An automation supplier sells spare and new axes to machine builders, who order online and bolt them on themselves. It needs a brushless servo motor with a holding brake and an absolute encoder. The motor drives one axis, often a vertical one, so the load must stay put when power fails and the machine must know its position at start-up. A unit that doesn't fit, or that slips, comes back. Service shops must be able to replace the encoder and the brake's wearing parts without disturbing the winding.

The maker is a motor works with its own winding and press shop. Its winding needle is 2 mm wide and its largest press gives 160 t.

| Target or limit | Value |
|---|---|
| Yearly volume | 12,000 |
| Rated output, 400 V drive | 1 kW: 4.77 N m at 2,000 rpm, continuous, 40 °C air |
| Peak torque; top speed | 14.3 N m; 3,000 rpm |
| Shaft load | 490 N radial at mid-length of the usable shaft, 98 N axial |
| Bearing life | 20,000 h |
| Holding torque, power off | 10 N m |
| Brake supply | 24 V DC ±10% |
| Position error | ±1 arc minute; turns counted from a battery on the cable |
| Length behind mounting face | 205 mm at most |
| Height above axis, with connectors | 125 mm at most |
| Mass | 10 kg at most |
| Runout | shaft 0.02 mm; pilot and face 0.04 mm |
| Protection | IP65, shaft passage excepted; a shaft seal can be added |

| Fixed interface | Size |
|---|---|
| Flange | 130 mm square, four 9 mm holes for M8 on a 145 mm circle, pilot 110 h7 |
| Shaft | smooth, 22 h6 × 47 mm, tip 55 mm from the face, M6 centre thread |
| Connectors | MIL-DTL-5015 shell 20, inserts 20-18 (power) and 20-29 (feedback) |

---

## What the axis asks for

The rated point is 4.77 N m × 209 rad/s = 1 kW. Peak torque is three times that. The drive's 400 V must still push current in at 3,000 rpm. The radial load acts 31.5 mm in front of the mounting face. The brake must hold 10 N m with poor friction and worn linings, and let go at 21.6 V with a hot coil. Length needs watching, because stator, brake and encoder stand in line.

## Five choices that set the layout

| Choice | Taken | Alternative | Why it loses |
|---|---|---|---|
| Torque | rotor directly on the output shaft | small motor with a 3:1 gear | the motor must turn at 9,000 rpm, and a few arc minutes of backlash exceed ±1 |
| Winding | one coil round each of 12 teeth | coils spread over several slots | the pole pitch is 36 mm at 46 mm radius, so coil ends stand about 26 mm out against 9; the motor grows from 184 to about 218 mm |
| Brake | behind the stator | in front of it | its 35 mm would move the core from 31.5 to 66 mm behind the face, away from the flange that cools it |
| Encoder | own bearings, held by a spring plate | code disc on the motor shaft, one reading head | a 0.01 mm shift at 15.2 mm radius reads as 2.3 arc minutes |
| Frame | extruded | die-cast | 1° of draft over 112 mm is 2 mm a side to bore away, which opens pores under a shrink fit |

## Stator and rotor

The core is 50 mm long, 122.2 mm outside and 74 mm in the bore. Eight poles make 0.7 mWb in each tooth. A tooth 10 mm wide then carries 0.7 mWb / (10 × 50 mm²) = 1.4 T, or nearly 1.5 T in the steel once the varnish between sheets is allowed for.

Each tooth has 60 turns of 0.71 mm wire, and four coils in series make a phase. Torque per ampere is 1.5 × 4 pole pairs × 240 × 0.7 mWb × √2 = 1.4 N m cold, about 1.35 warm. That needs 3.5 A rated and 10.6 A peak. At 3,000 rpm the line voltage induced is about 259 V, which leaves room under 400 V.

The needle needs a lane, so 2.4 mm stays free down each slot. A moulded separator fills it afterwards. Current density is 3.5 A / 0.396 mm² = 8.8 A/mm², which is high, so the core is shrunk straight into aluminium.

Flux alternates at 200 Hz at top speed. Plain low-carbon strip has about a third of the resistivity of M400-50A and three times its eddy loss, so both cores use the electrical grade at 0.5 mm.

The magnets lie in two rows offset by 7.5°. Twelve slots and eight poles cog 24 times a turn, every 15°, so half a period between rows cancels the main part. A 0.3 mm glass band covers the magnets and leaves 0.7 mm of air.

## Shaft and bearings

The bearings' centres are 118.5 mm apart. The radial load puts 490 × 160.5 / 118.5 = 664 N on the front bearing and 174 N on the rear. With 98 N of thrust and 130 N from the wave washer, the front 6206 sees an equivalent load of about 850 N. Its 19.5 kN rating gives (19,500 / 850)³ million turns, about 67,000 h at 3,000 rpm.

The front bearing locates the shaft. The rear 6204 floats, because aluminium frame and steel shaft grow differently.

The shaft's weakest loaded section is the 21.4 mm relief behind the 22 mm extension: 490 N × 23.5 mm / 961 mm³ = 12 MPa in bending, with 7 MPa of shear at peak torque. The interface sets its diameter, not strength. The 47 mm are measured to the shoulder, as is usual for shaft ends: 45 mm ground for the hub and 2 mm of relief.

## A brake that holds when worn

Six springs of 86 N press an armature on a lined disc. Two faces at 40.75 mm effective radius give 2 × 0.4 × 516 N × 0.04075 m = 16.8 N m, and 11.8 N m at a friction of 0.28. The springs lose 18 N/mm each as the lining wears, and their drawing accepts 78 to 94 N at the fitted 13.2 mm. At a gap of 0.35 mm the weakest set still gives 2 × 0.28 × 452 N × 0.04075 m = 10.3 N m at low friction, so that is the replacement limit. The closed frame hides the gap, so the manual must call for regular holding tests against the motor's own torque. Springs of 76 N, with the same scatter, could fall to 8.9 N m at that limit, and a vertical load could sink onto someone.

At 21.6 V and 140 °C the coil gives about 430 ampere-turns. Across 0.35 mm, poles of 1,760 and 2,310 mm² pull about 950 N before leakage, against 550 N from the strongest set of springs. Leakage and the iron's own ampere-turns may together take 40% before the brake fails to let go.

The new gap of 0.2 mm is the spacer (9.8) less armature (4.8) and lined disc (4.8). All three are finished after forming, and no glue line enters the sum.

## Reading the angle

The encoder's hub seats in the shaft by a 1:10 taper. The housing has no pilot in the shield, since that would fight the taper. A 0.2 mm spring plate stops it turning and lets it move along the axis. The code disc is pushed true within 0.002 mm on its running bearings before its adhesive cures, which is 0.45 arc minute at 15.2 mm.

## Housing, pieces and processes

The frame's corners are scooped for the M8 heads, with walls 44.5 mm from the axis. A 13 mm head clears them by 0.27 mm, a knurled one of 13.27 mm by 0.13, so there is no room for washers. The walls still need a tolerance that keeps this clearance. The front shield's spigot is a transition fit and the rear one's a close clearance fit, which keep the shaft square to the flange.

| Pieces | Material | Process, and what it asks |
|---|---|---|
| Frame | 6063-T6 | extruded, bored, milled; constant section |
| Shields, encoder cover, pedestal, lead cover, encoder housing | A380 | die-cast; draft, even walls, stock on fitted faces |
| Laminations | M400-50A | progressive die; rotor rows share one piece |
| Shaft | C45 | turned, milled, ground; reliefs at shoulders |
| Balance rings | 5052-H32 | stamped, bored |
| Half bobbins, separators | PBT-GF30 | injection-moulded, 0.5° draft |
| Slot liners; label | PET; the liners' laminate with aramid paper isn't in the model yet | die-cut; liners creased hot |
| Connection ring, encoder board | FR4 | etched |
| Armature, brake plate | S235 | stamped, ground; the armature takes roughly 90 t of the 160 t available |
| Bearing retainer, brake disc | C45 | stamped |
| Brake body, hub | sintered steel | pressed, then machined; the body needs about 400 t, so a sinter works must press it |
| Lining | phenolic (bakelite) | pressed hot over the disc, faced |
| Spacers; encoder hub | 303; 7075-T6 | turned |
| Brake springs | spring steel | coiled |
| Spring plate | 301 spring steel | stamped, formed |
| Pedestal and lead cover gaskets | NBR | die-cut |

Bearings, magnets, code disc, photo sensor, receptacles, O-rings and screws are bought. So are the wire and tape from which the stator coils and the magnet band are wound.

## Leads

Phase leads rise from the connection ring through a sleeved opening into the pedestal. The brake arrives with the rear shield, which closes the frame, so nobody can reach inside. Its plug therefore goes in from above, through a hole under the lead cover. The encoder harness has a loop, so the cover comes off before the plug does.

## Building it round the shaft

1. Put balance rings and rotor core on the shaft at 180 °C; the rings drop on, a tight core still needs the press. Bond and band the magnets.
2. Press on the front shield with its bearing, then fit the brake hub.
3. Wind the stator, shrink the frame over it at 180 °C and lay the phase and brake leads while both ends are open. Lower the group over the upright rotor.
4. Build the brake on the rear shield and press this group on, with the shaft's tip on the anvil. The force then bypasses the front bearing's balls.
5. Fit pedestal, power receptacle, brake plug and lead cover, then the encoder and its cover.

For brake service the encoder comes off first, jacked out by a thread in its hub, and the brake's plug is drawn. Pulling the rear shield loads the rear bearing through its balls, so that bearing is renewed with the lined disc. At its tightest, 0.021 mm, the bearing's fit on the shaft lets go at about 0.15 × 50 MPa × 880 mm² = 6.6 kN, and a plain back would give a puller no hold. The shield therefore has three M5 holes. Its floor is only 3.8 mm thick, so bosses on the ribs give each hole 6 mm of thread. Each screw carries 2.2 kN of the 8 kN it can take; the brake body draws the bearing along, so its three M4 screws carry as much, of 5 kN. The puller pushes on the flat rim of the shaft's rear end, which spares both the encoder's taper and the front bearing.

## Check against the brief

| Target | Verdict |
|---|---|
| 12,000 a year | tooling chosen for it; not costed |
| Rated output | 3.5 A calculated; temperature to be tested |
| Peak torque, top speed | 10.6 A and 259 V calculated; saturation and voltage under load to be tested |
| Shaft load | met: with a notch factor of 3, bending and shear make about 53 MPa; C45 bears some 250 in fatigue |
| Bearing life | fatigue met, about 67,000 h against 20,000; grease to be tested |
| Holding torque | at low friction 11.8 N m calculated new, 10.3 at the wear limit with the weakest springs; friction to be tested |
| Brake supply | release to be tested at 21.6 V, hot, and the coil's heat at 26.4 V |
| Position | disc gives 0.45 arc minute; total, and turn count on battery, to be tested |
| Length | met, 184.2 of 205 mm |
| Height | met, 111.4 of 125 mm |
| Mass | met, about 8.5 of 10 kg by estimate |
| Runout | open: the 0.025 mm zones of pilot and bearing seat allow 0.05 mm against 0.04, so both need closer zones, turned in one clamping; shaft and face to be measured |
| IP65 | to be tested; seat for a 30 × 47 × 7 seal provided |
| Service | encoder met, as it comes off with the frame closed; brake: the rear shield has three M5 holes for a puller; its removal is to be tested and costs a bearing |
| Fixed interfaces | sizes met, room for the M8 heads open until the walls have their tolerance; the shaft's 47 mm to the shoulder include a 2 mm grinding relief |

The weakest point is the stator's grip, as there is no pin. Interference is 0.145 to 0.295 mm cold, and aluminium outgrows steel by 0.0014 mm/K on this diameter. The mean fit keeps 0.07 mm at 125 °C, but the loosest pair lets go near 124 °C. The heat test must show a frame well below that; otherwise a pin must be added, from the frame into one of the core's notches. The tightest pair may stress the frame to about 167 MPa, near its yield of 170, so its 4 mm walls must be worked out.

design.py (build123d, millimetres) builds the pieces and their assembly, and ends with product, the parts list, where each made piece names the folder of its shop programs. Its other words: bodies: what moves as one, the first standing still; joins: how the copies of a body hold; joints: a tree, each at 0 in the pose drawn; after: joints that move first; flexible: thin and springy; stops: copies that meet at the end of a range; springs: their two ends; cables: drawn only; order: each copy with the way it comes from, and how far; show: about six seconds of the product at work; stands: false if it is held, hung or bolted down; mounted: what a wall, door or bench holds; in_place: wound, tied or threaded where it sits; carries: the load of its use; yearly: how many are made in a year; spec: the ratings, loads, sizes and flows of such a product; drives: what moves each axis; tools: tool points with their payload; tolerances: datums, sizes and fits that matter, by piece. Part 1 of 3:

FILE: design.py
"""Brushless servo motor: 130 mm flange, 1 kW, 400 V class, with holding brake and absolute encoder.

Pieces on the motor's axis have their z along it, toward the shaft's tip, and their y upward.
"""
from math import cos, radians, sin, tan

from build123d import *


# Outside
SQUARE, FLANGE_T, FLANGE_R = 130, 11.5, 12
AXIS_Z = SQUARE / 2
FRONT_L, FRAME_L, REAR_L, COVER_L = 17.5, 112.2, 12, 42.5
SCOOP, SCOOP_R, SHOULDER_R = 44.5, 6, 5  # clears the heads of ISO 4762 M8 mounting screws
REAR_SCOOP_R = 2.5
TOP_GROOVE_DEPTH, SIDE_GROOVE_DEPTH = 4.5, 3.5  # they leave 4 of wall round the stator
TOP_GROOVES, TOP_GROOVE_W = (29, 34.3), 3.5
SIDE_GROOVES, SIDE_GROOVE_W = (23.1, 28.9, 34.7), 4
MOUNT_PCD, MOUNT_D = 145, 9  # IEC 60072 style flange: four holes on a 145 circle, pilot 110 h7
PILOT_D, PILOT_H = 109.98, 6
REAR_BOLT_AT, BOLT_POCKET_R, BOLT_POCKET_DEPTH = (39, 57), 6, 4
FRONT_BOLT_AT = (37.5, 56)  # amid the land between scoop, grooves and stator seat
REAR_BOLTS, FRONT_BOLTS = ([Vector(at).rotate(Axis.Z, 90 * k) for k in range(4)] for at in (REAR_BOLT_AT, FRONT_BOLT_AT))
BOLT_L, BOLT_THREAD, BOLT_CBORE_D, BOLT_CBORE_DEPTH = 20, 14, 11, 9.5

# Castings, holes and seals
STOCK, DRAFT, CORE_DRAFT, LEAD_IN = 0.6, 1, 2, 0.5
PITCH = {2: 0.4, 2.5: 0.45, 3: 0.5, 4: 0.7, 5: 0.8, 6: 1}
CLEAR = {2: 2.2, 2.5: 2.9, 3: 3.4, 4: 4.5, 6: 6.6}
CORD, RING_GROOVE_W, RING_GROOVE_DEPTH, RING_LAND = 1.5, 2, 1.15, 1
SPIGOT_L, SHIELD_PLAY, COVER_PLAY = 5, 0.02, 0.08
GASKET_T, GASKET_GAP, GASKET_HOLE = 0.5, 0.4, 3.2
TOOTHED_WASHER, BOND_SEAT_D = (6, 3.2, 0.4), 6.6  # DIN 6798 A 3.2

# Stator
STATOR_D, STATOR_BORE, STATOR_SHRINK, FRAME_REAR_BORE = 122, 74, 0.2, 120
LAMINATION_T, LAMINATIONS = 0.5, 100
CORE_L = LAMINATION_T * LAMINATIONS
SLOTS, TOOTH_W, SHOE_BACK, SLOT_FLOOR, SLOT_MOUTH, STACK_NOTCH_R = 12, 10, 39, 53.5, 2.8, 1.5
SLOT_ANGLE = 360 / SLOTS
TEETH = [90 + SLOT_ANGLE * (k + 0.5) for k in range(SLOTS)]
NEEDLE_LANE, COIL_WIRE, COIL_RAMP = 2.4, 0.71, 1.6  # the lane down each slot is for a winding needle 2 wide
LINER_T, LINER_BEND_R, LINER_CUFF = 0.25, 0.3, 2.5
BOBBIN_LEG, BOBBIN_W, BOBBIN_END, BOBBIN_PLAY, BOBBIN_DRAFT = 5, 12.5, 1.2, 0.1, 0.5
INNER_CHEEK_T, INNER_CHEEK_W, INNER_CHEEK_H = 1.6, 14.8, 6
OUTER_CHEEK_T, OUTER_CHEEK_W, OUTER_CHEEK_H, TAIL_NOTCH = 1.1, 25.4, 9.2, (2, 4)
SEPARATOR_T, SEPARATOR_H, SEPARATOR_L, SEPARATOR_R, SEPARATOR_FOOT = 2.3, 14.3, 63, 40.4, (6, 1)
RING_D, RING_BORE, RING_NOTCH, BOARD_T = 117, 82.8, (18, 5), 1.6
START_PAD_R, END_PAD_R, TAIL_HOLE, PHASE_HOLE = 55.6, 43.8, 1, 1.5
PHASE_PADS = [tooth + offset for tooth, offset in zip(TEETH, (8, 8, -8))]

# Rotor
# The core and both balance rings share one plain seat, which the front ring passes from end to end
POLES, ROW_OFFSET, ROTOR_D, ROTOR_BORE, ROTOR_PRESS = 8, 7.5, 66, 36, 0.07
MAGNET_T, MAGNET_EDGE, MAGNET_SPAN, BAND_T = 3, 1, 43, 0.3
POLE_RIB_W, POLE_RIB_H, TANG_W, TANG_H, TANG_WAY_DEPTH = 1, 0.8, 5, 1.6, 1.9
BALANCE_D, BALANCE_BORE, BALANCE_T, BALANCE_PCD, BALANCE_HOLE, BALANCE_HOLES = 64, 35.98, 3, 52, 4.5, 12

# Bearings (bore, outside, width) and their seats
FRONT_BEARING, REAR_BEARING, ENCODER_BEARING = (30, 62, 16), (20, 47, 14), (10, 19, 5)
FRONT_WALL, FRONT_FLOOR, FRONT_RECESS_D, FRONT_STEP, FRONT_NOSE = 1, -3.5, 100, (68, 2.5), (56, 7.5)
FRONT_HUB_D, FRONT_ROOM_D, BEARING_RELIEF, FRONT_SHAFT_HOLE = 71, 116.5, (54, 1), 42
SEAL_SEAT_D, SEAL_SEAT_DEPTH = 47, 7.3  # for a shaft seal DIN 3760 A 30 x 47 x 7
RETAINER_D, RETAINER_BORE, RETAINER_T, RETAINER_PCD, RETAINER_EAR_R, RETAINER_NIP = 72, 54, 4, 78, 5.5, 0.15
SEALING_RING, SPOT_D, SPOT_DEPTH = (7.9, 4.2, 1), 8.5, 0.5
REAR_HUB_D, REAR_HUB_H, REAR_ROOM_D, REAR_FLOOR, REAR_SHAFT_HOLE, WAVE_GAP = 55, 7.7, 115, -8.2, 24, 2
RIB_W, POCKET_WALL, COVER_POCKET, EAR_SLOT_R, EAR_SLOT_DEPTH = 2.2, 2.5, (35, 9, 3.5), 9, 5
FRONT_RIBS, REAR_RIBS, RETAINER_BOSS_D, SCREW_BOSS_D = -13.5, -2.4, 8, 7
CORE_PIN_D, CORE_PIN_R, CORE_PIN_ANGLE, EAR_PIN_R = 4, 64.4, 51, 62.5
PULLER_R, PULLER_BOSS_D, PULLER_THREAD = 43, 9, 6  # M5, for the puller that draws the rear shield and its bearing off the shaft

# Brake
BRAKE_D, BRAKE_L, BRAKE_PCD, BRAKE_PAD_H, BRAKE_PAD_D, BRAKE_THREAD = 110, 21, 101, -1.4, 8.5, 7.5
COIL_GROOVE, COIL_GROOVE_DEPTH, BRAKE_BORE, BEARING_FLOAT, FIXING_CBORE = (66, 92), 15.5, 44, 0.7, (7.4, 2.5)
BRAKE_RECESS, BRAKE_PILOT_ROOT = REAR_HUB_H - BRAKE_PAD_H + BEARING_FLOAT, BRAKE_PAD_H - 0.6
BRAKE_SOCKET_D, BRAKE_SOCKET_R, BRAKE_SOCKET_L, PLUG_NOSE, PLUG_L = 7, 48, 10.5, (5, 6), 10.5
GUIDE_ANGLE, FIXING_ANGLE, SPRING_ANGLE, SPRINGS = 45, 105, 15, 6
SPRING_D, SPRING_WIRE, SPRING_POCKET_D, SPRING_POCKET_DEPTH = 6, 1.1, 6.3, 13
BRAKE_GAP, ARMATURE_T, DISC_T, LINED_T, PLATE_T = 0.2, 4.8, 2, 4.8, 3.8
ARMATURE_BORE, PLATE_BORE, PLATE_D, PLATE_EAR_R, COUNTERSINK_D = 46, 66, 93, 6.5, 9
LINING_D, LINING_BORE, DISC_D, DISC_KEY_PCD, DISC_KEY_D, DISC_KEYS = 92, 70, 87, 77, 3, 6
SPACER_D, SPACER_BORE, GUIDE_SLOT, FIXING_SLOT = 7, 4.2, 7.2, 8.5
SPACER_L = BRAKE_GAP + ARMATURE_T + LINED_T  # three finished sizes, which hold the gap within 0.04
SPRING_L = SPRING_POCKET_DEPTH + BRAKE_GAP
HUB_BORE, HUB_L, HUB_TEETH, HUB_ROOT_D, HUB_TIP_D, SPLINE_PLAY = 25, 24, 20, 37.5, 42, 0.1  # the teeth mesh before the rear bearing grips its seat
KEY_W, KEY_H, KEY_L, KEY_DEPTH, KEY_HUB_DEPTH = 8, 7, 16, 4, 3.3  # DIN 6885 A

# Shaft: the extension is 22 h6 by 47, with a DIN 332 D M6 centre thread
SHAFT_D, SHAFT_OUT, SHAFT_USABLE, SHAFT_THREAD, CENTRE_D = 21.99, 55, 47, 20, 9.6
SHOULDER_D, COLLAR_D, COLLAR_L, NECK_D, STUB_D = 37, 40, 4, 32, 18
SEAT_OVER, RELIEF_W, RELIEF_DEPTH = 0.01, 2, 0.3  # k5 bearing seats and grinding reliefs
FRONT_CLIP, HUB_CLIP = (28.6, 1.5), (23.9, 1.2)  # DIN 471 groove diameter and ring thickness
TAPER_D, TAPER, TAPER_L, CENTRE_THREAD = 9.25, 0.1, 9, 19  # 1:10 encoder taper

# Encoder
ENCODER_D, ENCODER_ROOM_D, ENCODER_WALL_H, ENCODER_FLOOR, ENCODER_BOSS_D, BOND_PLAY = 46, 42, 17.7, 3.2, 24.5, 0.02
ENCODER_LIP, ENCODER_LIP_BORE, POST_R, POST_D, POST_H, POST_THREAD = 2.2, 16, 20.2, 5.3, 19, 5.2
ENCODER_SHIM_D, ENCODER_SHIM_T = 13, 1
LAMP_R, LAMP_BOSS, LAMP_SEAT, LAMP_HOLES, LAMP_PAD_R, LAMP_PITCH = 15.2, (7.5, 14.7), 10.7, (4, 3.1), 21, 2.4
BASE_SCREW_R, BASE_BOSS, BASE_THREAD = 15, (6.5, 10), 6.5
CODE_D, CODE_BORE, CODE_T, CODE_AT, MASK_T, SENSOR_H = 35, 12, 1, 16.2, 0.5, 0.9
CENTRING_ROOM, COUNTER_MAGNET_D, COUNTER_MAGNET_T, COUNTER_R = 0.1, 22, 1, 9
ENCODER_HUB_END, ENCODER_FLANGE_D, ENCODER_SHOULDER_D, ENCODER_HUB_BORE, JACK_THREAD = 18.4, 20, 12.4, 4.2, 8
WING_T, WING_RISE, WING_BEND_R, WING_BEND_X, WING_W, WING_R = 0.2, 3.2, 0.8, 18, 15, 30
WING_MIDDLE, WING_BORE, WING_SCREW_R, WING_SLOT_ANGLE, WING_THREAD = (28, 27), 17, 26.5, 8, 6.5
WING_RELIEF, WING_CHANNEL_W, WING_RECESS_D = 0.7, 16, 47
BOARD_BORE, SOCKET, SOCKET_Y, SOCKET_PITCH = 10, (12, 4.1, 4.3), 19, 1.25

# Encoder cover
FOOT_D, FOOT_T, COVER_RING_D, COVER_RING_H, BARREL_D = 95.5, 3, 77, 7, 70.2
COVER_SCREW_R, COVER_SCREW_ANGLE, COVER_THREAD = 43, 30, 6
COVER_RIBS, COVER_RIB_PITCH, COVER_RIB_D = 21, 360 / 27, 4.6
BOSS_W, BOSS_TOP, FEEDBACK_AT = 40, 50, 22.6
FOOT_BLEND_R, BOSS_EDGE_R = 1.5, 1
PANEL_D, PANEL_FLATS, PANEL_H, PANEL_SPLIT, PANEL_GAP = 63, 60, 0.4, 13, 1.5
COVER_SEAT_D, COVER_SPIGOT_L, COVER_SPIGOT_BORE, COVER_ROOM_D, COVER_END_T = 70, 4.5, 61.5, 66.5, 3

# Pedestal and lead cover
PEDESTAL_W, PEDESTAL_H, PEDESTAL_R = 40.8, 24.6, 3
PEDESTAL_FOOT, PEDESTAL_FOOT_T, PEDESTAL_FOOT_R, PEDESTAL_SCREWS = 54.6, 2.8, 4, (24.2, 45.2)
SCALLOP_R, RAMP_H, RAMP_OUT = 4.3, 4.5, 3.2
WELL_W, WELL_BOSS_R = 32, 3.4
LEAD_L, LEAD_W, LEAD_H, LEAD_LOW, LEAD_SLOPE_L, LEAD_CROWN_R = 31.2, 25.6, 12.5, 5.6, 9.8, 10
LEAD_LEDGE, LEAD_SCREW_X, LEAD_SCREW_Y, LEAD_NOTCH_R = 8.9, -1.2, 8.1, 3.2
LEAD_WALL, LEAD_WELL_W, LEAD_HOLE_D, PLUG_HOLE_D, LEAD_HOLE_X = 2.2, 9, 7, 9, 8
OPENING, OPENING_R, EARTH_Y, LUG_T = (8.5, 18), 3, -11, 1
LUG_ANGLE, EARTH_WASHER = 225, (7.6, 4.1, 0.9)
SLEEVE_T, SLEEVE_L = 0.5, 6
LABEL = (70, 34, 0.2)

# Receptacles: MIL-DTL-5015 shell 20, 1 1/4-18 UNEF, inserts 20-18 and 20-29
SHELL_FLANGE, SHELL_FLANGE_T, SHELL_HOLES, SHELL_THREAD_D, SHELL_D, SHELL_BORE = 38.1, 2.6, 29.4, 31.75, 29.6, 27
SHELL_BACK, CUP_L, SHELL_THREAD = 6, 4, 6
POWER_TOP, FEEDBACK_TOP = 176.4, 138.6
THICK_PINS = {"F": (0, 6.6), "I": (0, 0), "B": (0, -6.6)}
THIN_PINS = {"G": (5.6, 4.5), "H": (5.6, 0), "A": (5.6, -4.5), "E": (-5.6, 4.5), "D": (-5.6, 0), "C": (-5.6, -4.5)}
SIGNAL_PINS = {
    name: (r * cos(radians(-360 * k / len(names))), r * sin(radians(-360 * k / len(names))))
    for names, r in (("ABCDEFGHJKLM", 8.8), ("NPRST", 4.3))
    for k, name in enumerate(names)
}
THICK_PIN_D, THIN_PIN_D, THICK_PIN_H, THIN_PIN_H, SIGNAL_PIN_H = 2.4, 1.6, 20.6, 15.4, 14.6

# Places along the axis, from the mounting face
X_FRAME = -FRONT_L
X_REAR = X_FRAME - FRAME_L
X_COVER = X_REAR - REAR_L
X_POWER, X_LEAD, X_FEEDBACK = -73.7, -109.9, X_COVER - FEEDBACK_AT
X_FRONT_BEARING, X_CORE, X_HUB, X_SHAFT_END, X_OPENING, X_EARTH = -2.5, -31.5, -94, -140, -86, X_POWER
X_SHOULDER = X_FRONT_BEARING - FRONT_BEARING[2]
X_CORE_END = X_CORE - CORE_L
X_RING = X_CORE_END - OUTER_CHEEK_H - BOARD_T
X_BRAKE = X_REAR + BRAKE_PAD_H
X_POLE = X_BRAKE + BRAKE_L
X_LINING = X_POLE + BRAKE_GAP + ARMATURE_T
X_REAR_BEARING = X_REAR + REAR_HUB_H - REAR_BEARING[2]
X_PLUG, X_LEAD_HOLE = X_LEAD - LEAD_HOLE_X, X_LEAD + LEAD_HOLE_X
X_ENCODER = X_COVER - WING_RISE
X_BOARD = X_ENCODER - POST_H
Z_POWER = SQUARE + PEDESTAL_H + 2 * GASKET_GAP
Z_FEEDBACK = AXIS_Z + BOSS_TOP + GASKET_GAP
Z_PLUG = AXIS_Z + BRAKE_SOCKET_R + BRAKE_SOCKET_L

UP = (Align.CENTER, Align.CENTER, Align.MIN)
CUT = Mode.SUBTRACT


# ---------------------------------------------------------------- features

def lean(height, angle):
    return abs(height) * tan(radians(angle))


def turned(points, mode=Mode.ADD):
    """Revolves an outline of (diameter, z) about z."""
    with BuildSketch(Plane.XZ) as section:
        Polygon(*[(d / 2, z) for d, z in points], align=None)
    revolve(section.sketch, Axis.Z, mode=mode)


def cone(d0, z0, d1, z1, mode=Mode.ADD):
    """A cone or cylinder along z at each current location."""
    (low, d_low), (high, d_high) = sorted([(z0, d0), (z1, d1)])
    with Locations((0, 0, low)):
        if d0 == d1:
            Cylinder(d0 / 2, high - low, align=UP, mode=mode)
        else:
            Cone(d_low / 2, d_high / 2, high - low, align=UP, mode=mode)


def bore(d, z0, z1):
    cone(d, z0, d, z1, CUT)


def lead_in(d, z, way):
    """The chamfer at the mouth of a bore that runs from z along way."""
    cone(d + 2 * LEAD_IN, z, d, z + way * LEAD_IN, CUT)


def boss(d, root, tip, angle=DRAFT, mode=Mode.ADD):
    """A drafted boss or cored hole, d across at its root."""
    cone(d, root, d - 2 * lean(tip - root, angle), tip, mode)


def trough(inner, outer, mouth, floor, radius, angle=CORE_DRAFT):
    """A cored pocket between two diameters, with draft and a filleted floor."""
    slope = lean(floor - mouth, angle)
    with BuildSketch(Plane.XZ) as section:
        Polygon((inner / 2, mouth), (outer / 2, mouth), (outer / 2 - slope, floor), (inner / 2 + slope * bool(inner), floor), align=None)
        fillet([v for v in section.vertices() if abs(v.Y - floor) < 1e-6 and v.X > 0], radius)
    revolve(section.sketch, Axis.Z, mode=CUT)


def drafted(sketch, height, angle=DRAFT, mode=Mode.ADD):
    """Extrudes a sketch either way, narrowing by a draft angle."""
    prisms = []
    for face in sketch.faces():
        neutral = Plane(face.center(), z_dir=face.normal_at() * height)
        with BuildPart() as prism:
            extrude(face, abs(height), dir=neutral.z_dir)
            draft(prism.faces().filter_by(neutral, reverse=True), neutral, angle)
        prisms.append(prism.part)
    add(prisms, mode=mode)


def cored(sketch, depth, radius, angle=CORE_DRAFT):
    """Pockets along z from a sketch of their mouths, with draft and a filleted floor."""
    with BuildPart() as cores:
        drafted(sketch, depth, angle)
    add([core.fillet(radius, core.faces().sort_by(Axis.Z)[-1 if depth > 0 else 0].edges()) for core in cores.solids()], mode=CUT)


def ribbed_room(inner, outer, mouth, crest, floor, start, bosses):
    """A shield's cored room: bays between six ribs and round the bosses (d, radius, count, angle), all lowered to a crest."""
    with BuildSketch() as bays:
        Circle(outer / 2)
        Circle(inner / 2, mode=CUT)
        with PolarLocations(outer / 4, 6, start):
            Rectangle(outer / 2, RIB_W, mode=CUT)
        for d, *places in bosses:
            with PolarLocations(*places):
                Circle(d / 2, mode=CUT)
        round_corners(bays, 2)
    cored(Pos(0, 0, mouth) * bays.sketch, floor - mouth, 0.7)
    trough(inner + 1, outer - 1, mouth, crest, 1, 2 * CORE_DRAFT)


def face_off(z0, z1, inner=0):
    """Takes off all between two heights, outside a diameter."""
    turned([(inner, z0), (2 * SQUARE, z0), (2 * SQUARE, z1), (inner, z1)], CUT)


def tap_drill_depth(size, depth):
    return depth + 1.6 * PITCH[size]


def tapped(size, z, depth, way=-1):
    """A blind tapped hole that runs from z along way, with its tap drill's hole beyond."""
    bore(size, z, z + way * depth)
    bore(size - PITCH[size], z, z + way * tap_drill_depth(size, depth))


def spigot(seat, play, root, length, way):
    """Outline (diameter, z) of a spigot with its O-ring groove, from its tip to its root."""
    d, groove = seat - play, seat - 2 * RING_GROOVE_DEPTH
    far = RING_LAND + RING_GROOVE_W
    rows = [(d - 2 * LEAD_IN, length), (d, length - LEAD_IN), (d, far), (groove, far), (groove, RING_LAND), (d, RING_LAND), (d, 0)]
    return [(dia, root + way * h) for dia, h in rows]


def turn_spigot(seat, play, root, length, way, inner):
    """Turns a spigot, its end face down to a diameter, and the face round it."""
    tip, beyond = root + way * length, root + way * (length + 2 * STOCK)
    turned([(inner, beyond), (inner, tip), *spigot(seat, play, root, length, way), (2 * SQUARE, root), (2 * SQUARE, beyond)], CUT)


def round_corners(sketch, radius):
    """Rounds every corner of the sketch being built where its outline breaks."""
    corners = []
    for vertex in sketch.vertices():
        ways = [e.tangent_at(end) for e in sketch.edges() for end in (0, 1) if (e.position_at(end) - Vector(vertex)).length < 1e-5]
        if abs(ways[0].dot(ways[1])) < 0.999:
            corners.append(vertex)
    fillet(corners, radius)


def flat_ring(outer, inner, height):
    with BuildPart() as part:
        with BuildSketch():
            Circle(outer / 2)
            Circle(inner / 2, mode=CUT)
        extrude(amount=height)
    return part.part


# ---------------------------------------------------------------- housing

def body_outline(scoop_r=SCOOP_R):
    """The square with its four corners scooped for the mounting bolts."""
    with BuildSketch() as outline:
        Rectangle(SQUARE, 2 * SCOOP)
        Rectangle(2 * SCOOP, SQUARE)
        fillet([v for v in outline.vertices() if max(abs(v.X), abs(v.Y)) > SCOOP + 1], SHOULDER_R)
        fillet([v for v in outline.vertices() if max(abs(v.X), abs(v.Y)) < SCOOP + 1], scoop_r)
    return outline.sketch


def frame_outline():
    with BuildSketch() as outline:
        add(body_outline())
        with Locations(*[(i * at, j * SQUARE / 2) for at in TOP_GROOVES for i in (1, -1) for j in (1, -1)]):
            RectangleRounded(TOP_GROOVE_W, 2 * TOP_GROOVE_DEPTH, 0.8, mode=CUT)
        with Locations(*[(j * SQUARE / 2, i * at) for at in SIDE_GROOVES for i in (1, -1) for j in (1, -1)]):
            RectangleRounded(2 * SIDE_GROOVE_DEPTH, SIDE_GROOVE_W, 0.8, mode=CUT)
        round_corners(outline, 0.4)
    return outline.sketch


# Holes in the frame's top, as (x from the mounting face, y)
PEDESTAL_HOLES = [(X_POWER + i * PEDESTAL_SCREWS[0] / 2, j * PEDESTAL_SCREWS[1] / 2) for i, j in ((1, 1), (1, -1), (-1, -1), (-1, 1))]
LEAD_SCREW_HOLES = [(X_LEAD + LEAD_SCREW_X, j * LEAD_SCREW_Y) for j in (1, -1)]
LEAD_HOLES = {LEAD_HOLE_D: (X_LEAD_HOLE, 0), PLUG_HOLE_D: (X_PLUG, 0)}  # for the brake's leads and for their plug
PEDESTAL_THREAD = 5.6


def make_frame():
    def on_top(places):
        return Locations(*[Plane((y, SQUARE / 2, x - X_FRAME), z_dir=(0, 1, 0)) for x, y in places])

    with BuildPart() as part:
        extrude(frame_outline(), FRAME_L, dir=(0, 0, -1))
        bore(FRAME_REAR_BORE, 0, -FRAME_L)
        bore(STATOR_D, 0, X_CORE_END - X_FRAME)  # the stator stops on this shoulder
        lead_in(STATOR_D, 0, -1)
        lead_in(FRAME_REAR_BORE, -FRAME_L, 1)
        with Locations(*FRONT_BOLTS):
            tapped(6, 0, BOLT_THREAD)
        with Locations(*REAR_BOLTS):
            tapped(6, -FRAME_L, BOLT_THREAD, 1)
        with BuildSketch(Plane((0, SQUARE / 2, X_OPENING - X_FRAME), (0, 0, 1), (0, 1, 0))):  # way for the leads
            RectangleRounded(*OPENING, OPENING_R)
        extrude(amount=-10, mode=CUT)
        with on_top(PEDESTAL_HOLES):
            tapped(3, 0, PEDESTAL_THREAD)
        with on_top(LEAD_SCREW_HOLES):
            bore(3, 0, -10)
        for d, place in LEAD_HOLES.items():
            with on_top([place]):
                bore(d, 0, -10)
                lead_in(d, 0, -1)
        with on_top([(X_EARTH, EARTH_Y)]):  # M4 earth point, left bare of paint
            bore(4, 0, -10)
    return part.part


def corner_pockets(bolt_at):
    """Pockets that keep a shield's corners thin; they lie outside its O-ring and drain along the frame's grooves"""
    inner, width = SQUARE - 2 * POCKET_WALL, 2 * (SCOOP - POCKET_WALL)
    with BuildSketch() as pockets:
        Rectangle(inner, width)
        Rectangle(width, inner)
        Circle(STATOR_D / 2 + 1.6, mode=CUT)
        with PolarLocations(0, 4):
            with Locations((bolt_at[0] - BOLT_POCKET_R - 2, SCOOP)):
                Rectangle(SCOOP, SCOOP, align=Align.MIN, mode=CUT)
        fillet(pockets.vertices(), 1.3)
    return pockets.sketch


def ear_pockets():
    """Pockets in the mounting face that keep the flange's ears thin"""
    with BuildSketch() as pockets:
        with BuildLine(mode=Mode.PRIVATE) as path:
            CenterArc((0, 0), EAR_SLOT_R, -60, 120)
        with PolarLocations(MOUNT_PCD / 2, 4, 45):
            SlotArc(path.edge(), CORE_PIN_D)
        with PolarLocations(EAR_PIN_R, 4, 45):
            Circle(CORE_PIN_D / 2)
    return pockets.sketch


FRONT_HUB_END, SEAL_FLOOR = X_SHOULDER + RETAINER_NIP, FRONT_NOSE[1] - SEAL_SEAT_DEPTH


def front_shield_casting():
    tip, hub = -FRONT_L - SPIGOT_L - STOCK, FRONT_HUB_END - STOCK
    with BuildPart() as part:
        with BuildSketch(Plane.XY.offset(STOCK), mode=Mode.PRIVATE) as flange:
            RectangleRounded(SQUARE, SQUARE, FLANGE_R)
        drafted(flange.sketch, -FLANGE_T - STOCK)
        drafted(Pos(0, 0, STOCK) * body_outline(), -FRONT_L - 2 * STOCK)
        cored(Pos(0, 0, -FRONT_L - STOCK) * corner_pockets(FRONT_BOLT_AT), FRONT_L + STOCK + FRONT_FLOOR, 0.7)
        boss(STATOR_D + 2 * STOCK, -FRONT_L, tip)
        # pilot, recessed face and nose
        boss(PILOT_D + 2 * STOCK, 0, PILOT_H + STOCK)
        trough(FRONT_STEP[0], FRONT_RECESS_D, PILOT_H + STOCK, FRONT_WALL, 1)
        bore(FRONT_STEP[0] + 4, FRONT_STEP[1], PILOT_H + STOCK)
        boss(FRONT_NOSE[0], FRONT_WALL, FRONT_NOSE[1], CORE_DRAFT)
        fillet(part.edges(Select.LAST).filter_by(GeomType.CIRCLE).sort_by(Axis.Z)[0], 1)
        # room for the end windings, with the ribbed bearing hub
        ribbed_room(FRONT_HUB_D, FRONT_ROOM_D, tip, FRONT_RIBS, FRONT_FLOOR, 30, [(RETAINER_BOSS_D, RETAINER_PCD / 2, 3, 90)])
        bore(FRONT_HUB_D + 4, tip, hub)
        with PolarLocations(RETAINER_PCD / 2, 3, 90):
            boss(RETAINER_BOSS_D, FRONT_RIBS, hub, CORE_DRAFT)
        boss(FRONT_BEARING[1] - STOCK, hub, X_FRONT_BEARING - STOCK, CORE_DRAFT, CUT)
        trough(0, BEARING_RELIEF[0], X_FRONT_BEARING - STOCK, X_FRONT_BEARING + BEARING_RELIEF[1], 1)
        boss(SEAL_SEAT_D - STOCK, FRONT_NOSE[1], SEAL_FLOOR + STOCK, CORE_DRAFT, CUT)
        boss(FRONT_SHAFT_HOLE - STOCK, SEAL_FLOOR + STOCK, X_FRONT_BEARING + BEARING_RELIEF[1], CORE_DRAFT, CUT)
        cored(Pos(0, 0, STOCK) * ear_pockets(), -EAR_SLOT_DEPTH - STOCK, 1, 2 * CORE_DRAFT)
        with PolarLocations(MOUNT_PCD / 2, 4, 45):
            boss(MOUNT_D - STOCK, -FLANGE_T, STOCK, CORE_DRAFT, CUT)
        with Locations(*FRONT_BOLTS):
            boss(BOLT_CBORE_D - STOCK, STOCK, STOCK - BOLT_CBORE_DEPTH, CORE_DRAFT, CUT)
            boss(CLEAR[6] - STOCK, -FRONT_L - STOCK, STOCK - BOLT_CBORE_DEPTH, CORE_DRAFT, CUT)
    return part.part


def make_front_shield():
    with BuildPart() as part:
        add(front_shield_casting())
        turn_spigot(STATOR_D, SHIELD_PLAY, -FRONT_L, SPIGOT_L, -1, FRONT_ROOM_D - 2)
        bore(RETAINER_PCD + 14, FRONT_HUB_END, FRONT_HUB_END - 2)
        bore(FRONT_BEARING[1], FRONT_HUB_END, X_FRONT_BEARING)
        lead_in(FRONT_BEARING[1], FRONT_HUB_END, 1)
        bore(FRONT_SHAFT_HOLE, X_FRONT_BEARING, SEAL_FLOOR)  # passes the circlip, and a sleeve for the bearing's inner ring
        bore(SEAL_SEAT_D, SEAL_FLOOR, FRONT_NOSE[1])  # empty seat for the optional shaft seal
        lead_in(SEAL_SEAT_D, FRONT_NOSE[1], -1)
        face_off(0, PILOT_H + 1, PILOT_D)
        face_off(PILOT_H, PILOT_H + 1, FRONT_RECESS_D - 2)
        chamfer([e for e in part.edges().filter_by(GeomType.CIRCLE) if abs(e.radius - PILOT_D / 2) < 1e-3 and e.arc_center.Z > 1], LEAD_IN)
        with PolarLocations(MOUNT_PCD / 2, 4, 45):
            bore(MOUNT_D, 0, -FLANGE_T)
        with Locations(*FRONT_BOLTS):
            CounterBoreHole(CLEAR[6] / 2, BOLT_CBORE_D / 2, BOLT_CBORE_DEPTH)
        with PolarLocations(RETAINER_PCD / 2, 3, 90):
            Hole(CLEAR[4] / 2)
            bore(SPOT_D, FRONT_WALL - SPOT_DEPTH, PILOT_H)
    return part.part


REAR_SEAT_FLOOR = REAR_HUB_H - REAR_BEARING[2] - WAVE_GAP


def rear_shield_casting():
    back, tip = -REAR_L - STOCK, SPIGOT_L + STOCK
    bosses = [(BRAKE_PAD_D, BRAKE_PCD / 2, 3, FIXING_ANGLE), (SCREW_BOSS_D, COVER_SCREW_R, 3, COVER_SCREW_ANGLE), (SCREW_BOSS_D, WING_SCREW_R + 1.5, 2, 0), (PULLER_BOSS_D, PULLER_R, 3, 0)]
    with BuildPart() as part:
        drafted(Pos(0, 0, STOCK) * body_outline(REAR_SCOOP_R), -REAR_L - 2 * STOCK)
        with BuildSketch(Plane.XY.offset(back), mode=Mode.PRIVATE) as pockets:
            with PolarLocations(0, 4):
                with Locations((REAR_BOLT_AT[0] - BOLT_POCKET_R, REAR_BOLT_AT[1] - BOLT_POCKET_R)):
                    RectangleRounded(24, 24, BOLT_POCKET_R, align=Align.MIN)
        cored(pockets.sketch, BOLT_POCKET_DEPTH + STOCK, 0.7)
        # spigot, room, bearing hub, ribs and bosses
        boss(FRAME_REAR_BORE + 2 * STOCK, 0, tip)
        boss(REAR_HUB_D + 10, tip, REAR_HUB_H + STOCK)
        ribbed_room(REAR_HUB_D + STOCK, REAR_ROOM_D, REAR_HUB_H + STOCK, REAR_RIBS, REAR_FLOOR, 0, bosses)
        cored(Pos(0, 0, STOCK) * corner_pockets(REAR_BOLT_AT), REAR_FLOOR - STOCK, 0.8)
        with PolarLocations(CORE_PIN_R, 4, CORE_PIN_ANGLE):
            boss(CORE_PIN_D, STOCK, POCKET_WALL + BOLT_POCKET_DEPTH - REAR_L, CORE_DRAFT, CUT)
        with Locations(*REAR_BOLTS):
            boss(CLEAR[6] - STOCK, BOLT_POCKET_DEPTH - REAR_L, STOCK, CORE_DRAFT, CUT)
        with PolarLocations(BRAKE_PCD / 2, 3, FIXING_ANGLE):
            boss(BRAKE_PAD_D, REAR_RIBS, BRAKE_PAD_H + STOCK, CORE_DRAFT)
        boss(REAR_BEARING[1] - STOCK, REAR_HUB_H + STOCK, REAR_SEAT_FLOOR + STOCK, CORE_DRAFT, CUT)
        boss(REAR_SHAFT_HOLE, REAR_SEAT_FLOOR + STOCK, back, CORE_DRAFT, CUT)
        # spigot for the encoder cover
        boss(COVER_SEAT_D + 2 * STOCK, back, back - COVER_SPIGOT_L)
        boss(COVER_SPIGOT_BORE - STOCK, back - COVER_SPIGOT_L, back, CORE_DRAFT, CUT)
        boss(WING_RECESS_D, back, WING_RELIEF - REAR_L, CORE_DRAFT, CUT)  # frees the spring plate's wings
    return part.part


def make_rear_shield():
    hub, root = REAR_HUB_D - 0.1, BRAKE_PILOT_ROOT
    with BuildPart() as part:
        add(rear_shield_casting())
        turn_spigot(FRAME_REAR_BORE, SHIELD_PLAY, 0, SPIGOT_L, 1, REAR_ROOM_D - 2)
        turn_spigot(COVER_SEAT_D, COVER_PLAY, -REAR_L, COVER_SPIGOT_L, -1, COVER_SPIGOT_BORE - 4)
        bore(COVER_SPIGOT_BORE, -REAR_L, -REAR_L - COVER_SPIGOT_L)
        face_off(REAR_HUB_H, REAR_HUB_H + 1)
        turned([(hub - 2 * LEAD_IN, REAR_HUB_H), (hub, REAR_HUB_H - LEAD_IN), (hub, root), (hub + 6, root), (hub + 6, REAR_HUB_H)], CUT)  # brake pilot
        bore(REAR_BEARING[1], REAR_HUB_H, REAR_SEAT_FLOOR)
        lead_in(REAR_BEARING[1], REAR_HUB_H, -1)
        with PolarLocations(BRAKE_PCD / 2, 3, FIXING_ANGLE):
            bore(BRAKE_PAD_D + 1, BRAKE_PAD_H, BRAKE_PAD_H + 1)
            tapped(4, BRAKE_PAD_H, BRAKE_THREAD)
        with PolarLocations(COVER_SCREW_R, 3, COVER_SCREW_ANGLE):
            tapped(3, -REAR_L, COVER_THREAD, 1)
        with PolarLocations(WING_SCREW_R, 2):
            tapped(3, -REAR_L, WING_THREAD, 1)
        with PolarLocations(PULLER_R, 3):
            tapped(5, -REAR_L, PULLER_THREAD, 1)
        with Locations(*REAR_BOLTS):
            Hole(CLEAR[6] / 2)
    return part.part


def well_outline(width=WELL_W):
    """The hollow under a receptacle, which leaves a boss for each of its screws"""
    with BuildSketch() as outline:
        Rectangle(width, width)
        with GridLocations(SHELL_HOLES + 10, SHELL_HOLES + 10, 2, 2):
            RectangleRounded(10 + 2 * WELL_BOSS_R, 10 + 2 * WELL_BOSS_R, WELL_BOSS_R - 1, mode=CUT)
        round_corners(outline, 1.2)
    return outline.sketch


def cover_well():
    """What the die's slide hollows out under the feedback receptacle"""
    with BuildPart() as part:
        top = Plane((0, BOSS_TOP + 2, -FEEDBACK_AT), (1, 0, 0), (0, -1, 0))
        drafted(top * well_outline(WELL_W - 1), 26, CORE_DRAFT)
    return part.part


def cover_boss(end, slope):
    """The block under the feedback receptacle, with its upright edges rounded."""
    with BuildPart() as part:
        with BuildSketch(Plane.XY.offset(STOCK), mode=Mode.PRIVATE) as block:
            Rectangle(BOSS_W + 2 * slope, BOSS_TOP + STOCK / 2 + slope, align=(Align.CENTER, Align.MIN))
        drafted(block.sketch, end - STOCK)
        fillet(part.edges().group_by(Axis.Z)[0].filter_by(Axis.Y), BOSS_EDGE_R)
    return part.part


def encoder_cover_casting():
    end = PANEL_H - COVER_L
    slope = lean(end - STOCK, DRAFT)
    with BuildPart() as part:
        boss(FOOT_D, STOCK, -FOOT_T)
        fillet(part.edges().sort_by(Axis.Z)[0], 1)
        boss(COVER_RING_D, 0, -COVER_RING_H)
        fillet(part.edges(Select.NEW).filter_by(GeomType.CIRCLE), FOOT_BLEND_R)
        fillet(part.edges().sort_by(Axis.Z)[0], 0.8)
        boss(BARREL_D + 2 * slope, STOCK, end)
        with PolarLocations(BARREL_D / 2, COVER_RIBS, -90 - COVER_RIB_PITCH * (COVER_RIBS // 2), COVER_RIB_PITCH * COVER_RIBS):
            boss(COVER_RIB_D, 1 - COVER_RING_H, end)
        add(cover_boss(end, slope))
        with BuildSketch(Plane.XY.offset(end)) as panels:
            Circle(PANEL_D / 2)
            Rectangle(PANEL_FLATS, PANEL_FLATS, mode=Mode.INTERSECT)
            with Locations((0, PANEL_SPLIT)):
                Rectangle(PANEL_D, PANEL_GAP, mode=CUT)
            fillet(panels.vertices(), 1.2)
        extrude(amount=-PANEL_H)
        trough(0, COVER_ROOM_D, STOCK, end + COVER_END_T, 1.5, 1.5)
        boss(COVER_SEAT_D - STOCK, STOCK, -COVER_SPIGOT_L, CORE_DRAFT, CUT)
        add(cover_well(), mode=CUT)
        with BuildSketch(Plane.XY.offset(STOCK), mode=Mode.PRIVATE) as pocket:  # keeps the boss's front wall thin
            with Locations((0, BOSS_TOP - POCKET_WALL)):
                RectangleRounded(*COVER_POCKET[:2], 2, align=(Align.CENTER, Align.MAX))
        cored(pocket.sketch, -COVER_POCKET[2] - STOCK, 0.8)
    return part.part


COVER_SEAT_DEPTH = COVER_SPIGOT_L + 0.4


def make_encoder_cover():
    top = Plane((0, BOSS_TOP, -FEEDBACK_AT), (1, 0, 0), (0, 1, 0))
    with BuildPart() as part:
        add(encoder_cover_casting())
        face_off(0, 1)
        bore(COVER_SEAT_D, 0, -COVER_SEAT_DEPTH)
        lead_in(COVER_SEAT_D, 0, -1)
        with PolarLocations(COVER_SCREW_R, 3, COVER_SCREW_ANGLE):
            bore(CLEAR[3], 0, -FOOT_T)
        with Locations(top):
            Box(2 * BOSS_W, 2 * BOSS_W, 3, align=UP, mode=CUT)
            with GridLocations(SHELL_HOLES, SHELL_HOLES, 2, 2):
                tapped(3, 0, SHELL_THREAD)
    return part.part


def pedestal_casting():
    top, wall = PEDESTAL_H + STOCK, PEDESTAL_W / 2
    with BuildPart() as part:
        with BuildSketch(Plane.XY.offset(-STOCK), mode=Mode.PRIVATE) as foot:
            RectangleRounded(PEDESTAL_W, PEDESTAL_FOOT, PEDESTAL_FOOT_R)
        drafted(foot.sketch, PEDESTAL_FOOT_T + STOCK)
        with BuildSketch(Plane.XY.offset(-STOCK), mode=Mode.PRIVATE) as tower:
            RectangleRounded(PEDESTAL_W, PEDESTAL_W, PEDESTAL_R)
        drafted(tower.sketch, top + STOCK)
        with BuildSketch(Plane.YZ):  # ramps between the foot screws
            toe, crest = (wall + RAMP_OUT, PEDESTAL_FOOT_T), (wall - 0.5, PEDESTAL_FOOT_T + RAMP_H)
            Polygon(toe, crest, (-crest[0], crest[1]), (-toe[0], toe[1]), align=None)
        extrude(amount=PEDESTAL_SCREWS[0] / 2, both=True)
        with GridLocations(*PEDESTAL_SCREWS, 2, 2):
            cone(2 * SCALLOP_R, PEDESTAL_FOOT_T, 2 * SCALLOP_R + 2 * lean(top, DRAFT), top, CUT)
        drafted(Pos(0, 0, -STOCK) * well_outline(WELL_W + 1), top + STOCK, 1.5, CUT)
    return part.part


PEDESTAL_SEAT = PEDESTAL_FOOT_T - TOOTHED_WASHER[2]


def make_pedestal():
    with BuildPart() as part:
        add(pedestal_casting())
        face_off(0, -1)
        face_off(PEDESTAL_H, PEDESTAL_H + 1)
        with GridLocations(*PEDESTAL_SCREWS, 2, 2):
            bore(CLEAR[3], 0, PEDESTAL_FOOT_T)
            bore(BOND_SEAT_D, PEDESTAL_SEAT, PEDESTAL_FOOT_T)  # seats, left bare of paint, for the toothed washers that earth it
        with GridLocations(SHELL_HOLES, SHELL_HOLES, 2, 2):
            tapped(3, PEDESTAL_H, SHELL_THREAD)
    return part.part


def lead_cover_side(wall):
    """The lead cover's side view, with its sloped rear end, lowered by a wall."""
    rear = -LEAD_L / 2
    with BuildSketch(Plane.XZ) as side:
        Polygon((rear, -1), (-rear, -1), (-rear, LEAD_H - wall), (rear + LEAD_SLOPE_L + wall / 3, LEAD_H - wall), (rear, LEAD_LOW - 1.2 * wall), align=None)
        fillet(side.vertices().group_by(Axis.Y)[-1].sort_by(Axis.X)[0], LEAD_CROWN_R - wall)
    return side.sketch


def lead_cover_room():
    """Room for the brake's plug, and four pockets that keep the walls even"""
    with BuildPart() as part:
        with BuildSketch() as plan:
            Rectangle(LEAD_L - 2 * LEAD_WALL, LEAD_W - 2 * LEAD_WALL)
            with Locations(*[(LEAD_SCREW_X, j * LEAD_W / 2) for j in (1, -1)]):
                SlotOverall(LEAD_W - LEAD_WELL_W - 0.2, 7.4, rotation=90, mode=CUT)
            round_corners(plan, 1.2)
        extrude(amount=LEAD_LEDGE - LEAD_WALL, taper=CORE_DRAFT)
        with BuildSketch():
            RectangleRounded(LEAD_L - 2 * LEAD_WALL, LEAD_WELL_W, 1.2)
        extrude(amount=LEAD_H, taper=CORE_DRAFT)
        extrude(lead_cover_side(LEAD_WALL), LEAD_W, both=True, mode=Mode.INTERSECT)
    return part.part


def lead_cover_casting():
    with BuildPart() as part:
        with BuildSketch():
            RectangleRounded(LEAD_L, LEAD_W, 0.6)
        extrude(amount=LEAD_H, taper=DRAFT)
        extrude(lead_cover_side(0), LEAD_W, both=True, mode=Mode.INTERSECT)
        with BuildSketch(Plane.XY.offset(LEAD_H), mode=Mode.PRIVATE) as ledges:
            with Locations(*[(LEAD_SCREW_X + LEAD_NOTCH_R - LEAD_L / 2, j * (LEAD_SCREW_Y - LEAD_NOTCH_R + LEAD_W / 2)) for j in (1, -1)]):
                RectangleRounded(LEAD_L, LEAD_W, LEAD_NOTCH_R)
        drafted(ledges.sketch, LEAD_LEDGE - LEAD_H, CORE_DRAFT, CUT)
        add(lead_cover_room(), mode=CUT)
    return part.part


def make_lead_cover():
    with BuildPart() as part:
        add(lead_cover_casting())
        with Locations(*[(LEAD_SCREW_X, j * LEAD_SCREW_Y) for j in (1, -1)]):
            bore(CLEAR[3], 0, LEAD_LEDGE)
    return part.part


def make_pedestal_gasket():
    with BuildPart() as part:
        with BuildSketch():
            RectangleRounded(PEDESTAL_W, PEDESTAL_FOOT, PEDESTAL_FOOT_R)
            RectangleRounded(WELL_W + 1, WELL_W + 1, 4, mode=CUT)
            with GridLocations(*PEDESTAL_SCREWS, 2, 2):
                Circle(GASKET_HOLE / 2, mode=CUT)
        extrude(amount=GASKET_T)
    return part.part


def make_lead_cover_gasket():
    with BuildPart() as part:
        with BuildSketch():
            RectangleRounded(LEAD_L, LEAD_W, 0.6)
            SlotCenterToCenter(2 * LEAD_HOLE_X, LEAD_HOLE_D - 0.2, mode=CUT)
            with Locations((-LEAD_HOLE_X, 0)):
                Circle(PLUG_HOLE_D / 2, mode=CUT)
            with Locations(*[(LEAD_SCREW_X, j * LEAD_SCREW_Y) for j in (1, -1)]):
                Circle(GASKET_HOLE / 2, mode=CUT)
        extrude(amount=GASKET_T)
    return part.part


def make_rating_label():
    with BuildPart() as part:
        with BuildSketch():
            RectangleRounded(LABEL[0], LABEL[1], 2)
        extrude(amount=LABEL[2])
    return part.part


def make_bearing_retainer():
    with BuildPart() as part:
        with BuildSketch() as plan:
            Circle(RETAINER_D / 2)
            with PolarLocations(RETAINER_PCD / 2, 3, 90):
                Circle(RETAINER_EAR_R)
            round_corners(plan, 3)
            Circle(RETAINER_BORE / 2, mode=CUT)
        extrude(amount=RETAINER_T)
        with PolarLocations(RETAINER_PCD / 2, 3, 90):
            bore(4, 0, RETAINER_T)
    return part.part


# ---------------------------------------------------------------- stator

def slot_wall(inset=0):
    """A slot's wall from one shoe's tip round to the other, or a line so far inside it; x runs out along the slot's middle."""
    half = radians(SLOT_ANGLE / 2)
    back, flank, floor = SHOE_BACK + inset, TOOTH_W / 2 + inset, SLOT_FLOOR - inset
    tip = SHOE_BACK * tan(half) - SLOT_MOUTH / 2 / cos(half)
    side = [tuple(Vector(p).rotate(Axis.Z, -SLOT_ANGLE / 2))[:2] for p in ((back, tip), (back, flank), (floor, flank))]
    return [*side, (floor / cos(half), 0), *[(x, -y) for x, y in reversed(side)]]


def make_stator_lamination():
    mouth = STATOR_BORE / 2 - 1
    with BuildPart() as part:
        with BuildSketch():
            Circle((STATOR_D + STATOR_SHRINK) / 2)
            Circle(STATOR_BORE / 2, mode=CUT)
            with PolarLocations(0, SLOTS):
                Polygon((mouth, -SLOT_MOUTH / 2), *slot_wall(), (mouth, SLOT_MOUTH / 2), align=None, mode=CUT)
            with PolarLocations(STATOR_D / 2 + 0.5, SLOTS // 2, TEETH[0]):  # notches that align the stack, and clock it in the frame
                Circle(STACK_NOTCH_R, mode=CUT)
        extrude(amount=LAMINATION_T)
    return part.part


TOOTH_R, SLOT_DEPTH = (SHOE_BACK + SLOT_FLOOR) / 2, SLOT_FLOOR - SHOE_BACK

def make_slot_liner():
    """Film that lines a slot from shoe to shoe; its cuffs stand out of the core behind the bobbins' cheeks."""
    outside, inside, bend = slot_wall(), slot_wall(LINER_T), LINER_BEND_R + LINER_T
    with BuildPart() as part:
        with BuildSketch() as section:
            Polygon(*outside, *reversed(inside), align=None)
            for corners, radius in ((outside, bend), (inside, LINER_BEND_R)):
                fillet([v for v in section.vertices() if any((Vector(v) - Vector(c)).length < 1e-5 for c in corners[1:-1])], radius)
        extrude(amount=CORE_L / 2 + LINER_CUFF, both=True)
        for end in (1, -1):
            with Locations((0, 0, end * (CORE_L / 2 + LINER_CUFF))), PolarLocations(TOOTH_R, 2, -SLOT_ANGLE / 2, 2 * SLOT_ANGLE):
                Box(SLOT_DEPTH + 1, TOOTH_W + 2 * bend, 2 * LINER_CUFF, mode=CUT)
    return part.part


def bobbin_block(near, far, width, top, mode=Mode.ADD):
    """A drafted block from the tips of the bobbin's legs up to a height, between two radial places."""
    with BuildSketch(Plane.XY.offset(-BOBBIN_LEG)) as plan:
        with Locations(((near + far) / 2, 0)):
            Rectangle(far - near, width)
    drafted(plan.sketch, BOBBIN_LEG + top, BOBBIN_DRAFT, mode)


BOBBIN_REACH = SLOT_DEPTH / 2 - LINER_T - BOBBIN_PLAY
BOBBIN_MOUTH = TOOTH_W + 2 * (LINER_T + BOBBIN_PLAY + lean(BOBBIN_LEG, BOBBIN_DRAFT))


def make_half_bobbin():
    """Pushed over a tooth from one end of the core; its legs lap inside the slot liners; x is radial."""
    with BuildPart() as part:
        bobbin_block(-BOBBIN_REACH, BOBBIN_REACH, BOBBIN_W, BOBBIN_END)
        fillet(part.edges().group_by(Axis.Z)[-1].filter_by(Axis.X), BOBBIN_END - 0.2)
        bobbin_block(-BOBBIN_REACH, INNER_CHEEK_T - BOBBIN_REACH, INNER_CHEEK_W, INNER_CHEEK_H)
        bobbin_block(BOBBIN_REACH - OUTER_CHEEK_T, BOBBIN_REACH, OUTER_CHEEK_W, OUTER_CHEEK_H)
        bobbin_block(-BOBBIN_REACH - 1, BOBBIN_REACH + 1, BOBBIN_MOUTH, 0, CUT)
        with BuildSketch(Plane.XY.offset(OUTER_CHEEK_H), mode=Mode.PRIVATE) as notch:  # way out for the coil's tail
            with Locations((BOBBIN_REACH, 0)):
                Rectangle(4 * OUTER_CHEEK_T, TAIL_NOTCH[0])
        drafted(notch.sketch, -TAIL_NOTCH[1], 3, CUT)
    return part.part


COIL_NEAR, COIL_FAR = INNER_CHEEK_T + BOBBIN_PLAY / 2 - BOBBIN_REACH, BOBBIN_REACH - OUTER_CHEEK_T - BOBBIN_PLAY / 2


def make_coil():
    """Sixty turns round a tooth, within the cheeks and beside the needle's lane: 53 mm2 a side, 45% of it copper; x is radial."""
    length, half = CORE_L + 2 * BOBBIN_END, radians(SLOT_ANGLE / 2)
    widths = {x: 2 * (TOOTH_R + x) * tan(half) - NEEDLE_LANE / cos(half) for x in (COIL_NEAR + COIL_RAMP, COIL_FAR)}
    with BuildPart() as part:
        for x, width in {COIL_NEAR: INNER_CHEEK_W, **widths}.items():
            build = (width - BOBBIN_W) / 2
            with BuildSketch(Plane.YZ.offset(x)):
                RectangleRounded(width, length + 2 * build, 1 + build)
        loft(ruled=True)
        with BuildSketch(Plane.YZ):
            RectangleRounded(BOBBIN_W, length, 1)
        extrude(amount=BOBBIN_REACH, both=True, mode=CUT)
    return part.part


def make_phase_separator():
    """Slid into the needle's lane after winding; its foot laps the liner and shuts the slot's mouth; z is radial."""
    with BuildPart() as part:
        for width, height in (SEPARATOR_FOOT, (SEPARATOR_T, SEPARATOR_H)):
            with BuildSketch(mode=Mode.PRIVATE) as plan:
                RectangleRounded(SEPARATOR_L, width, 0.8)
            drafted(plan.sketch, height, BOBBIN_DRAFT)
    return part.part


def make_connection_ring():
    with BuildPart() as part:
        with BuildSketch():
            Circle(RING_D / 2)
            Circle(RING_BORE / 2, mode=CUT)
            with Locations((0, RING_D / 2)):  # the phase leads pass here
                RectangleRounded(RING_NOTCH[0], 2 * RING_NOTCH[1], 2, mode=CUT)
            for radius in (START_PAD_R, END_PAD_R):
                with PolarLocations(radius, SLOTS, TEETH[0]):
                    Circle(TAIL_HOLE / 2, mode=CUT)
            with Locations(*[Vector(START_PAD_R, 0).rotate(Axis.Z, angle) for angle in PHASE_PADS]):
                Circle(PHASE_HOLE / 2, mode=CUT)
        extrude(amount=BOARD_T)
    return part.part


# ---------------------------------------------------------------- rotor

X_COLLAR = X_CORE + BALANCE_T
X_SEAT_END = X_CORE_END - BALANCE_T - 1.5
X_KEY = X_HUB - HUB_L / 2 - 0.5
# Steps of the shaft (diameter, from, to), from each end to the collar
SHAFT_FRONT = [
    (SHAFT_D, SHAFT_OUT, SHAFT_OUT - SHAFT_USABLE),
    (FRONT_BEARING[0] + SEAT_OVER, SHAFT_OUT - SHAFT_USABLE, X_SHOULDER),
    (SHOULDER_D, X_SHOULDER, X_COLLAR + COLLAR_L),
    (COLLAR_D, X_COLLAR + COLLAR_L, X_COLLAR),
]
SHAFT_REAR = [
    (STUB_D, X_SHAFT_END, X_REAR_BEARING - 1),
    (REAR_BEARING[0] + SEAT_OVER, X_REAR_BEARING - 1, X_REAR_BEARING + REAR_BEARING[2]),
    (HUB_BORE - 0.02, X_REAR_BEARING + REAR_BEARING[2], X_HUB),
    (NECK_D, X_HUB, X_SEAT_END),
    (ROTOR_BORE + ROTOR_PRESS, X_SEAT_END, X_COLLAR),
]
# Grooves (root diameter, from, to): reliefs at the shoulders, and one for each circlip
FRONT_GROOVES = [
    *[(d - 2 * RELIEF_DEPTH, end + RELIEF_W, end) for d, _, end in SHAFT_FRONT[:2]],
    (FRONT_CLIP[0], X_FRONT_BEARING + FRONT_CLIP[1] + 0.1, X_FRONT_BEARING),
]
REAR_GROOVES = [
    *[(d - 2 * RELIEF_DEPTH, end - RELIEF_W, end) for d, _, end in SHAFT_REAR[1:3]],
    (HUB_CLIP[0], X_HUB - HUB_L - HUB_CLIP[1] - 0.1, X_HUB - HUB_L),
]


def shaft_outline(steps):
    """Outline (diameter, z) of steps that rise toward the collar, each with its lead-in."""
    way = 1 if steps[0][2] > steps[0][1] else -1
    return [p for d, start, end in steps for p in ((d - 2 * LEAD_IN, start), (d, start + way * LEAD_IN), (d, end))]


def make_shaft():
    with BuildPart() as part:
        turned([(0, SHAFT_OUT), *shaft_outline(SHAFT_FRONT), *reversed(shaft_outline(SHAFT_REAR)), (0, X_SHAFT_END)])
        for d, start, end in FRONT_GROOVES + REAR_GROOVES:
            face_off(start, end, d)
        tapped(6, SHAFT_OUT, SHAFT_THREAD)
        cone(CENTRE_D, SHAFT_OUT, 5, SHAFT_OUT - lean((CENTRE_D - 5) / 2, 60), CUT)
        cone(TAPER_D, X_SHAFT_END, TAPER_D - TAPER * (TAPER_L + 1), X_SHAFT_END + TAPER_L + 1, CUT)
        tapped(4, X_SHAFT_END, CENTRE_THREAD, 1)
        with BuildSketch(Plane((0, HUB_BORE / 2 - KEY_DEPTH, X_KEY), (0, 0, 1), (0, 1, 0))):  # brake keyway
            SlotOverall(KEY_L, KEY_W)
        extrude(amount=KEY_H, mode=CUT)
        with BuildSketch(Plane((0, ROTOR_BORE / 2 - TANG_WAY_DEPTH, (X_CORE + X_SEAT_END) / 2), (0, 0, 1), (0, 1, 0))):  # way for the tangs
            SlotCenterToCenter(X_CORE - X_SEAT_END, TANG_W)
        extrude(amount=KEY_H, mode=CUT)
    return part.part


def make_rotor_lamination():
    """The ribs stand half the rows' offset from the tang, so the rear row is the same piece turned over"""
    with BuildPart() as part:
        with BuildSketch():
            Circle(ROTOR_D / 2)
            with PolarLocations(ROTOR_D / 2, POLES, ROW_OFFSET / 2):
                RectangleRounded(2 * POLE_RIB_H, POLE_RIB_W, 0.25)
            Circle(ROTOR_BORE / 2, mode=CUT)
            with Locations((0, ROTOR_BORE / 2)):
                RectangleRounded(TANG_W - 0.1, 2 * TANG_H, 0.4)
        extrude(amount=LAMINATION_T)
    return part.part


def make_magnet():
    inner, edge = ROTOR_D / 2, ROTOR_D / 2 + MAGNET_EDGE
    corner = lambda r, side: Vector(r, 0).rotate(Axis.Z, side * MAGNET_SPAN / 2)
    with BuildPart() as part:
        with BuildSketch():
            with BuildLine():
                ThreePointArc(corner(inner, -1), (inner, 0), corner(inner, 1))
                Line(corner(inner, 1), corner(edge, 1))
                ThreePointArc(corner(edge, 1), (inner + MAGNET_T, 0), corner(edge, -1))
                Line(corner(edge, -1), corner(inner, -1))
            make_face()
        extrude(amount=CORE_L / 2)
    return part.part


def make_magnet_band():
    return flat_ring(ROTOR_D + 2 * MAGNET_T + 2 * BAND_T, ROTOR_D + 2 * MAGNET_T, CORE_L)


def make_balance_ring():  # its holes take balancing putty
    with BuildPart() as part:
        add(flat_ring(BALANCE_D, BALANCE_BORE, BALANCE_T))
        lead_in(BALANCE_BORE, BALANCE_T, -1)
        with PolarLocations(BALANCE_PCD / 2, BALANCE_HOLES):
            Hole(BALANCE_HOLE / 2)
    return part.part


# ---------------------------------------------------------------- brake

def spline_outline(play=0):
    """The hub's straight-flanked teeth; with play, the hole in the disc."""
    root, tip = HUB_ROOT_D / 2 + play, HUB_TIP_D / 2 + play
    crest = 0.8 + play / 2
    foot = crest + lean(tip - root + 0.5, 30)
    with BuildSketch() as outline:
        Circle(root)
        with PolarLocations(0, HUB_TEETH):
            Polygon((root - 0.5, -foot), (tip, -crest), (tip, crest), (root - 0.5, foot), align=None)
    return outline.sketch


def make_brake_hub():
    with BuildPart() as part:
        with BuildSketch():
            add(spline_outline())
            Circle(HUB_BORE / 2, mode=CUT)
            Rectangle(KEY_W + 0.02, HUB_BORE / 2 + KEY_HUB_DEPTH, align=(Align.CENTER, Align.MIN), mode=CUT)
        extrude(amount=HUB_L)
        lead_in(HUB_BORE, HUB_L, -1)
        turned([(HUB_ROOT_D + 0.4, 0), (HUB_TIP_D + 1, 0), (HUB_TIP_D + 1, 1.5)], CUT)  # leads the disc on
    return part.part
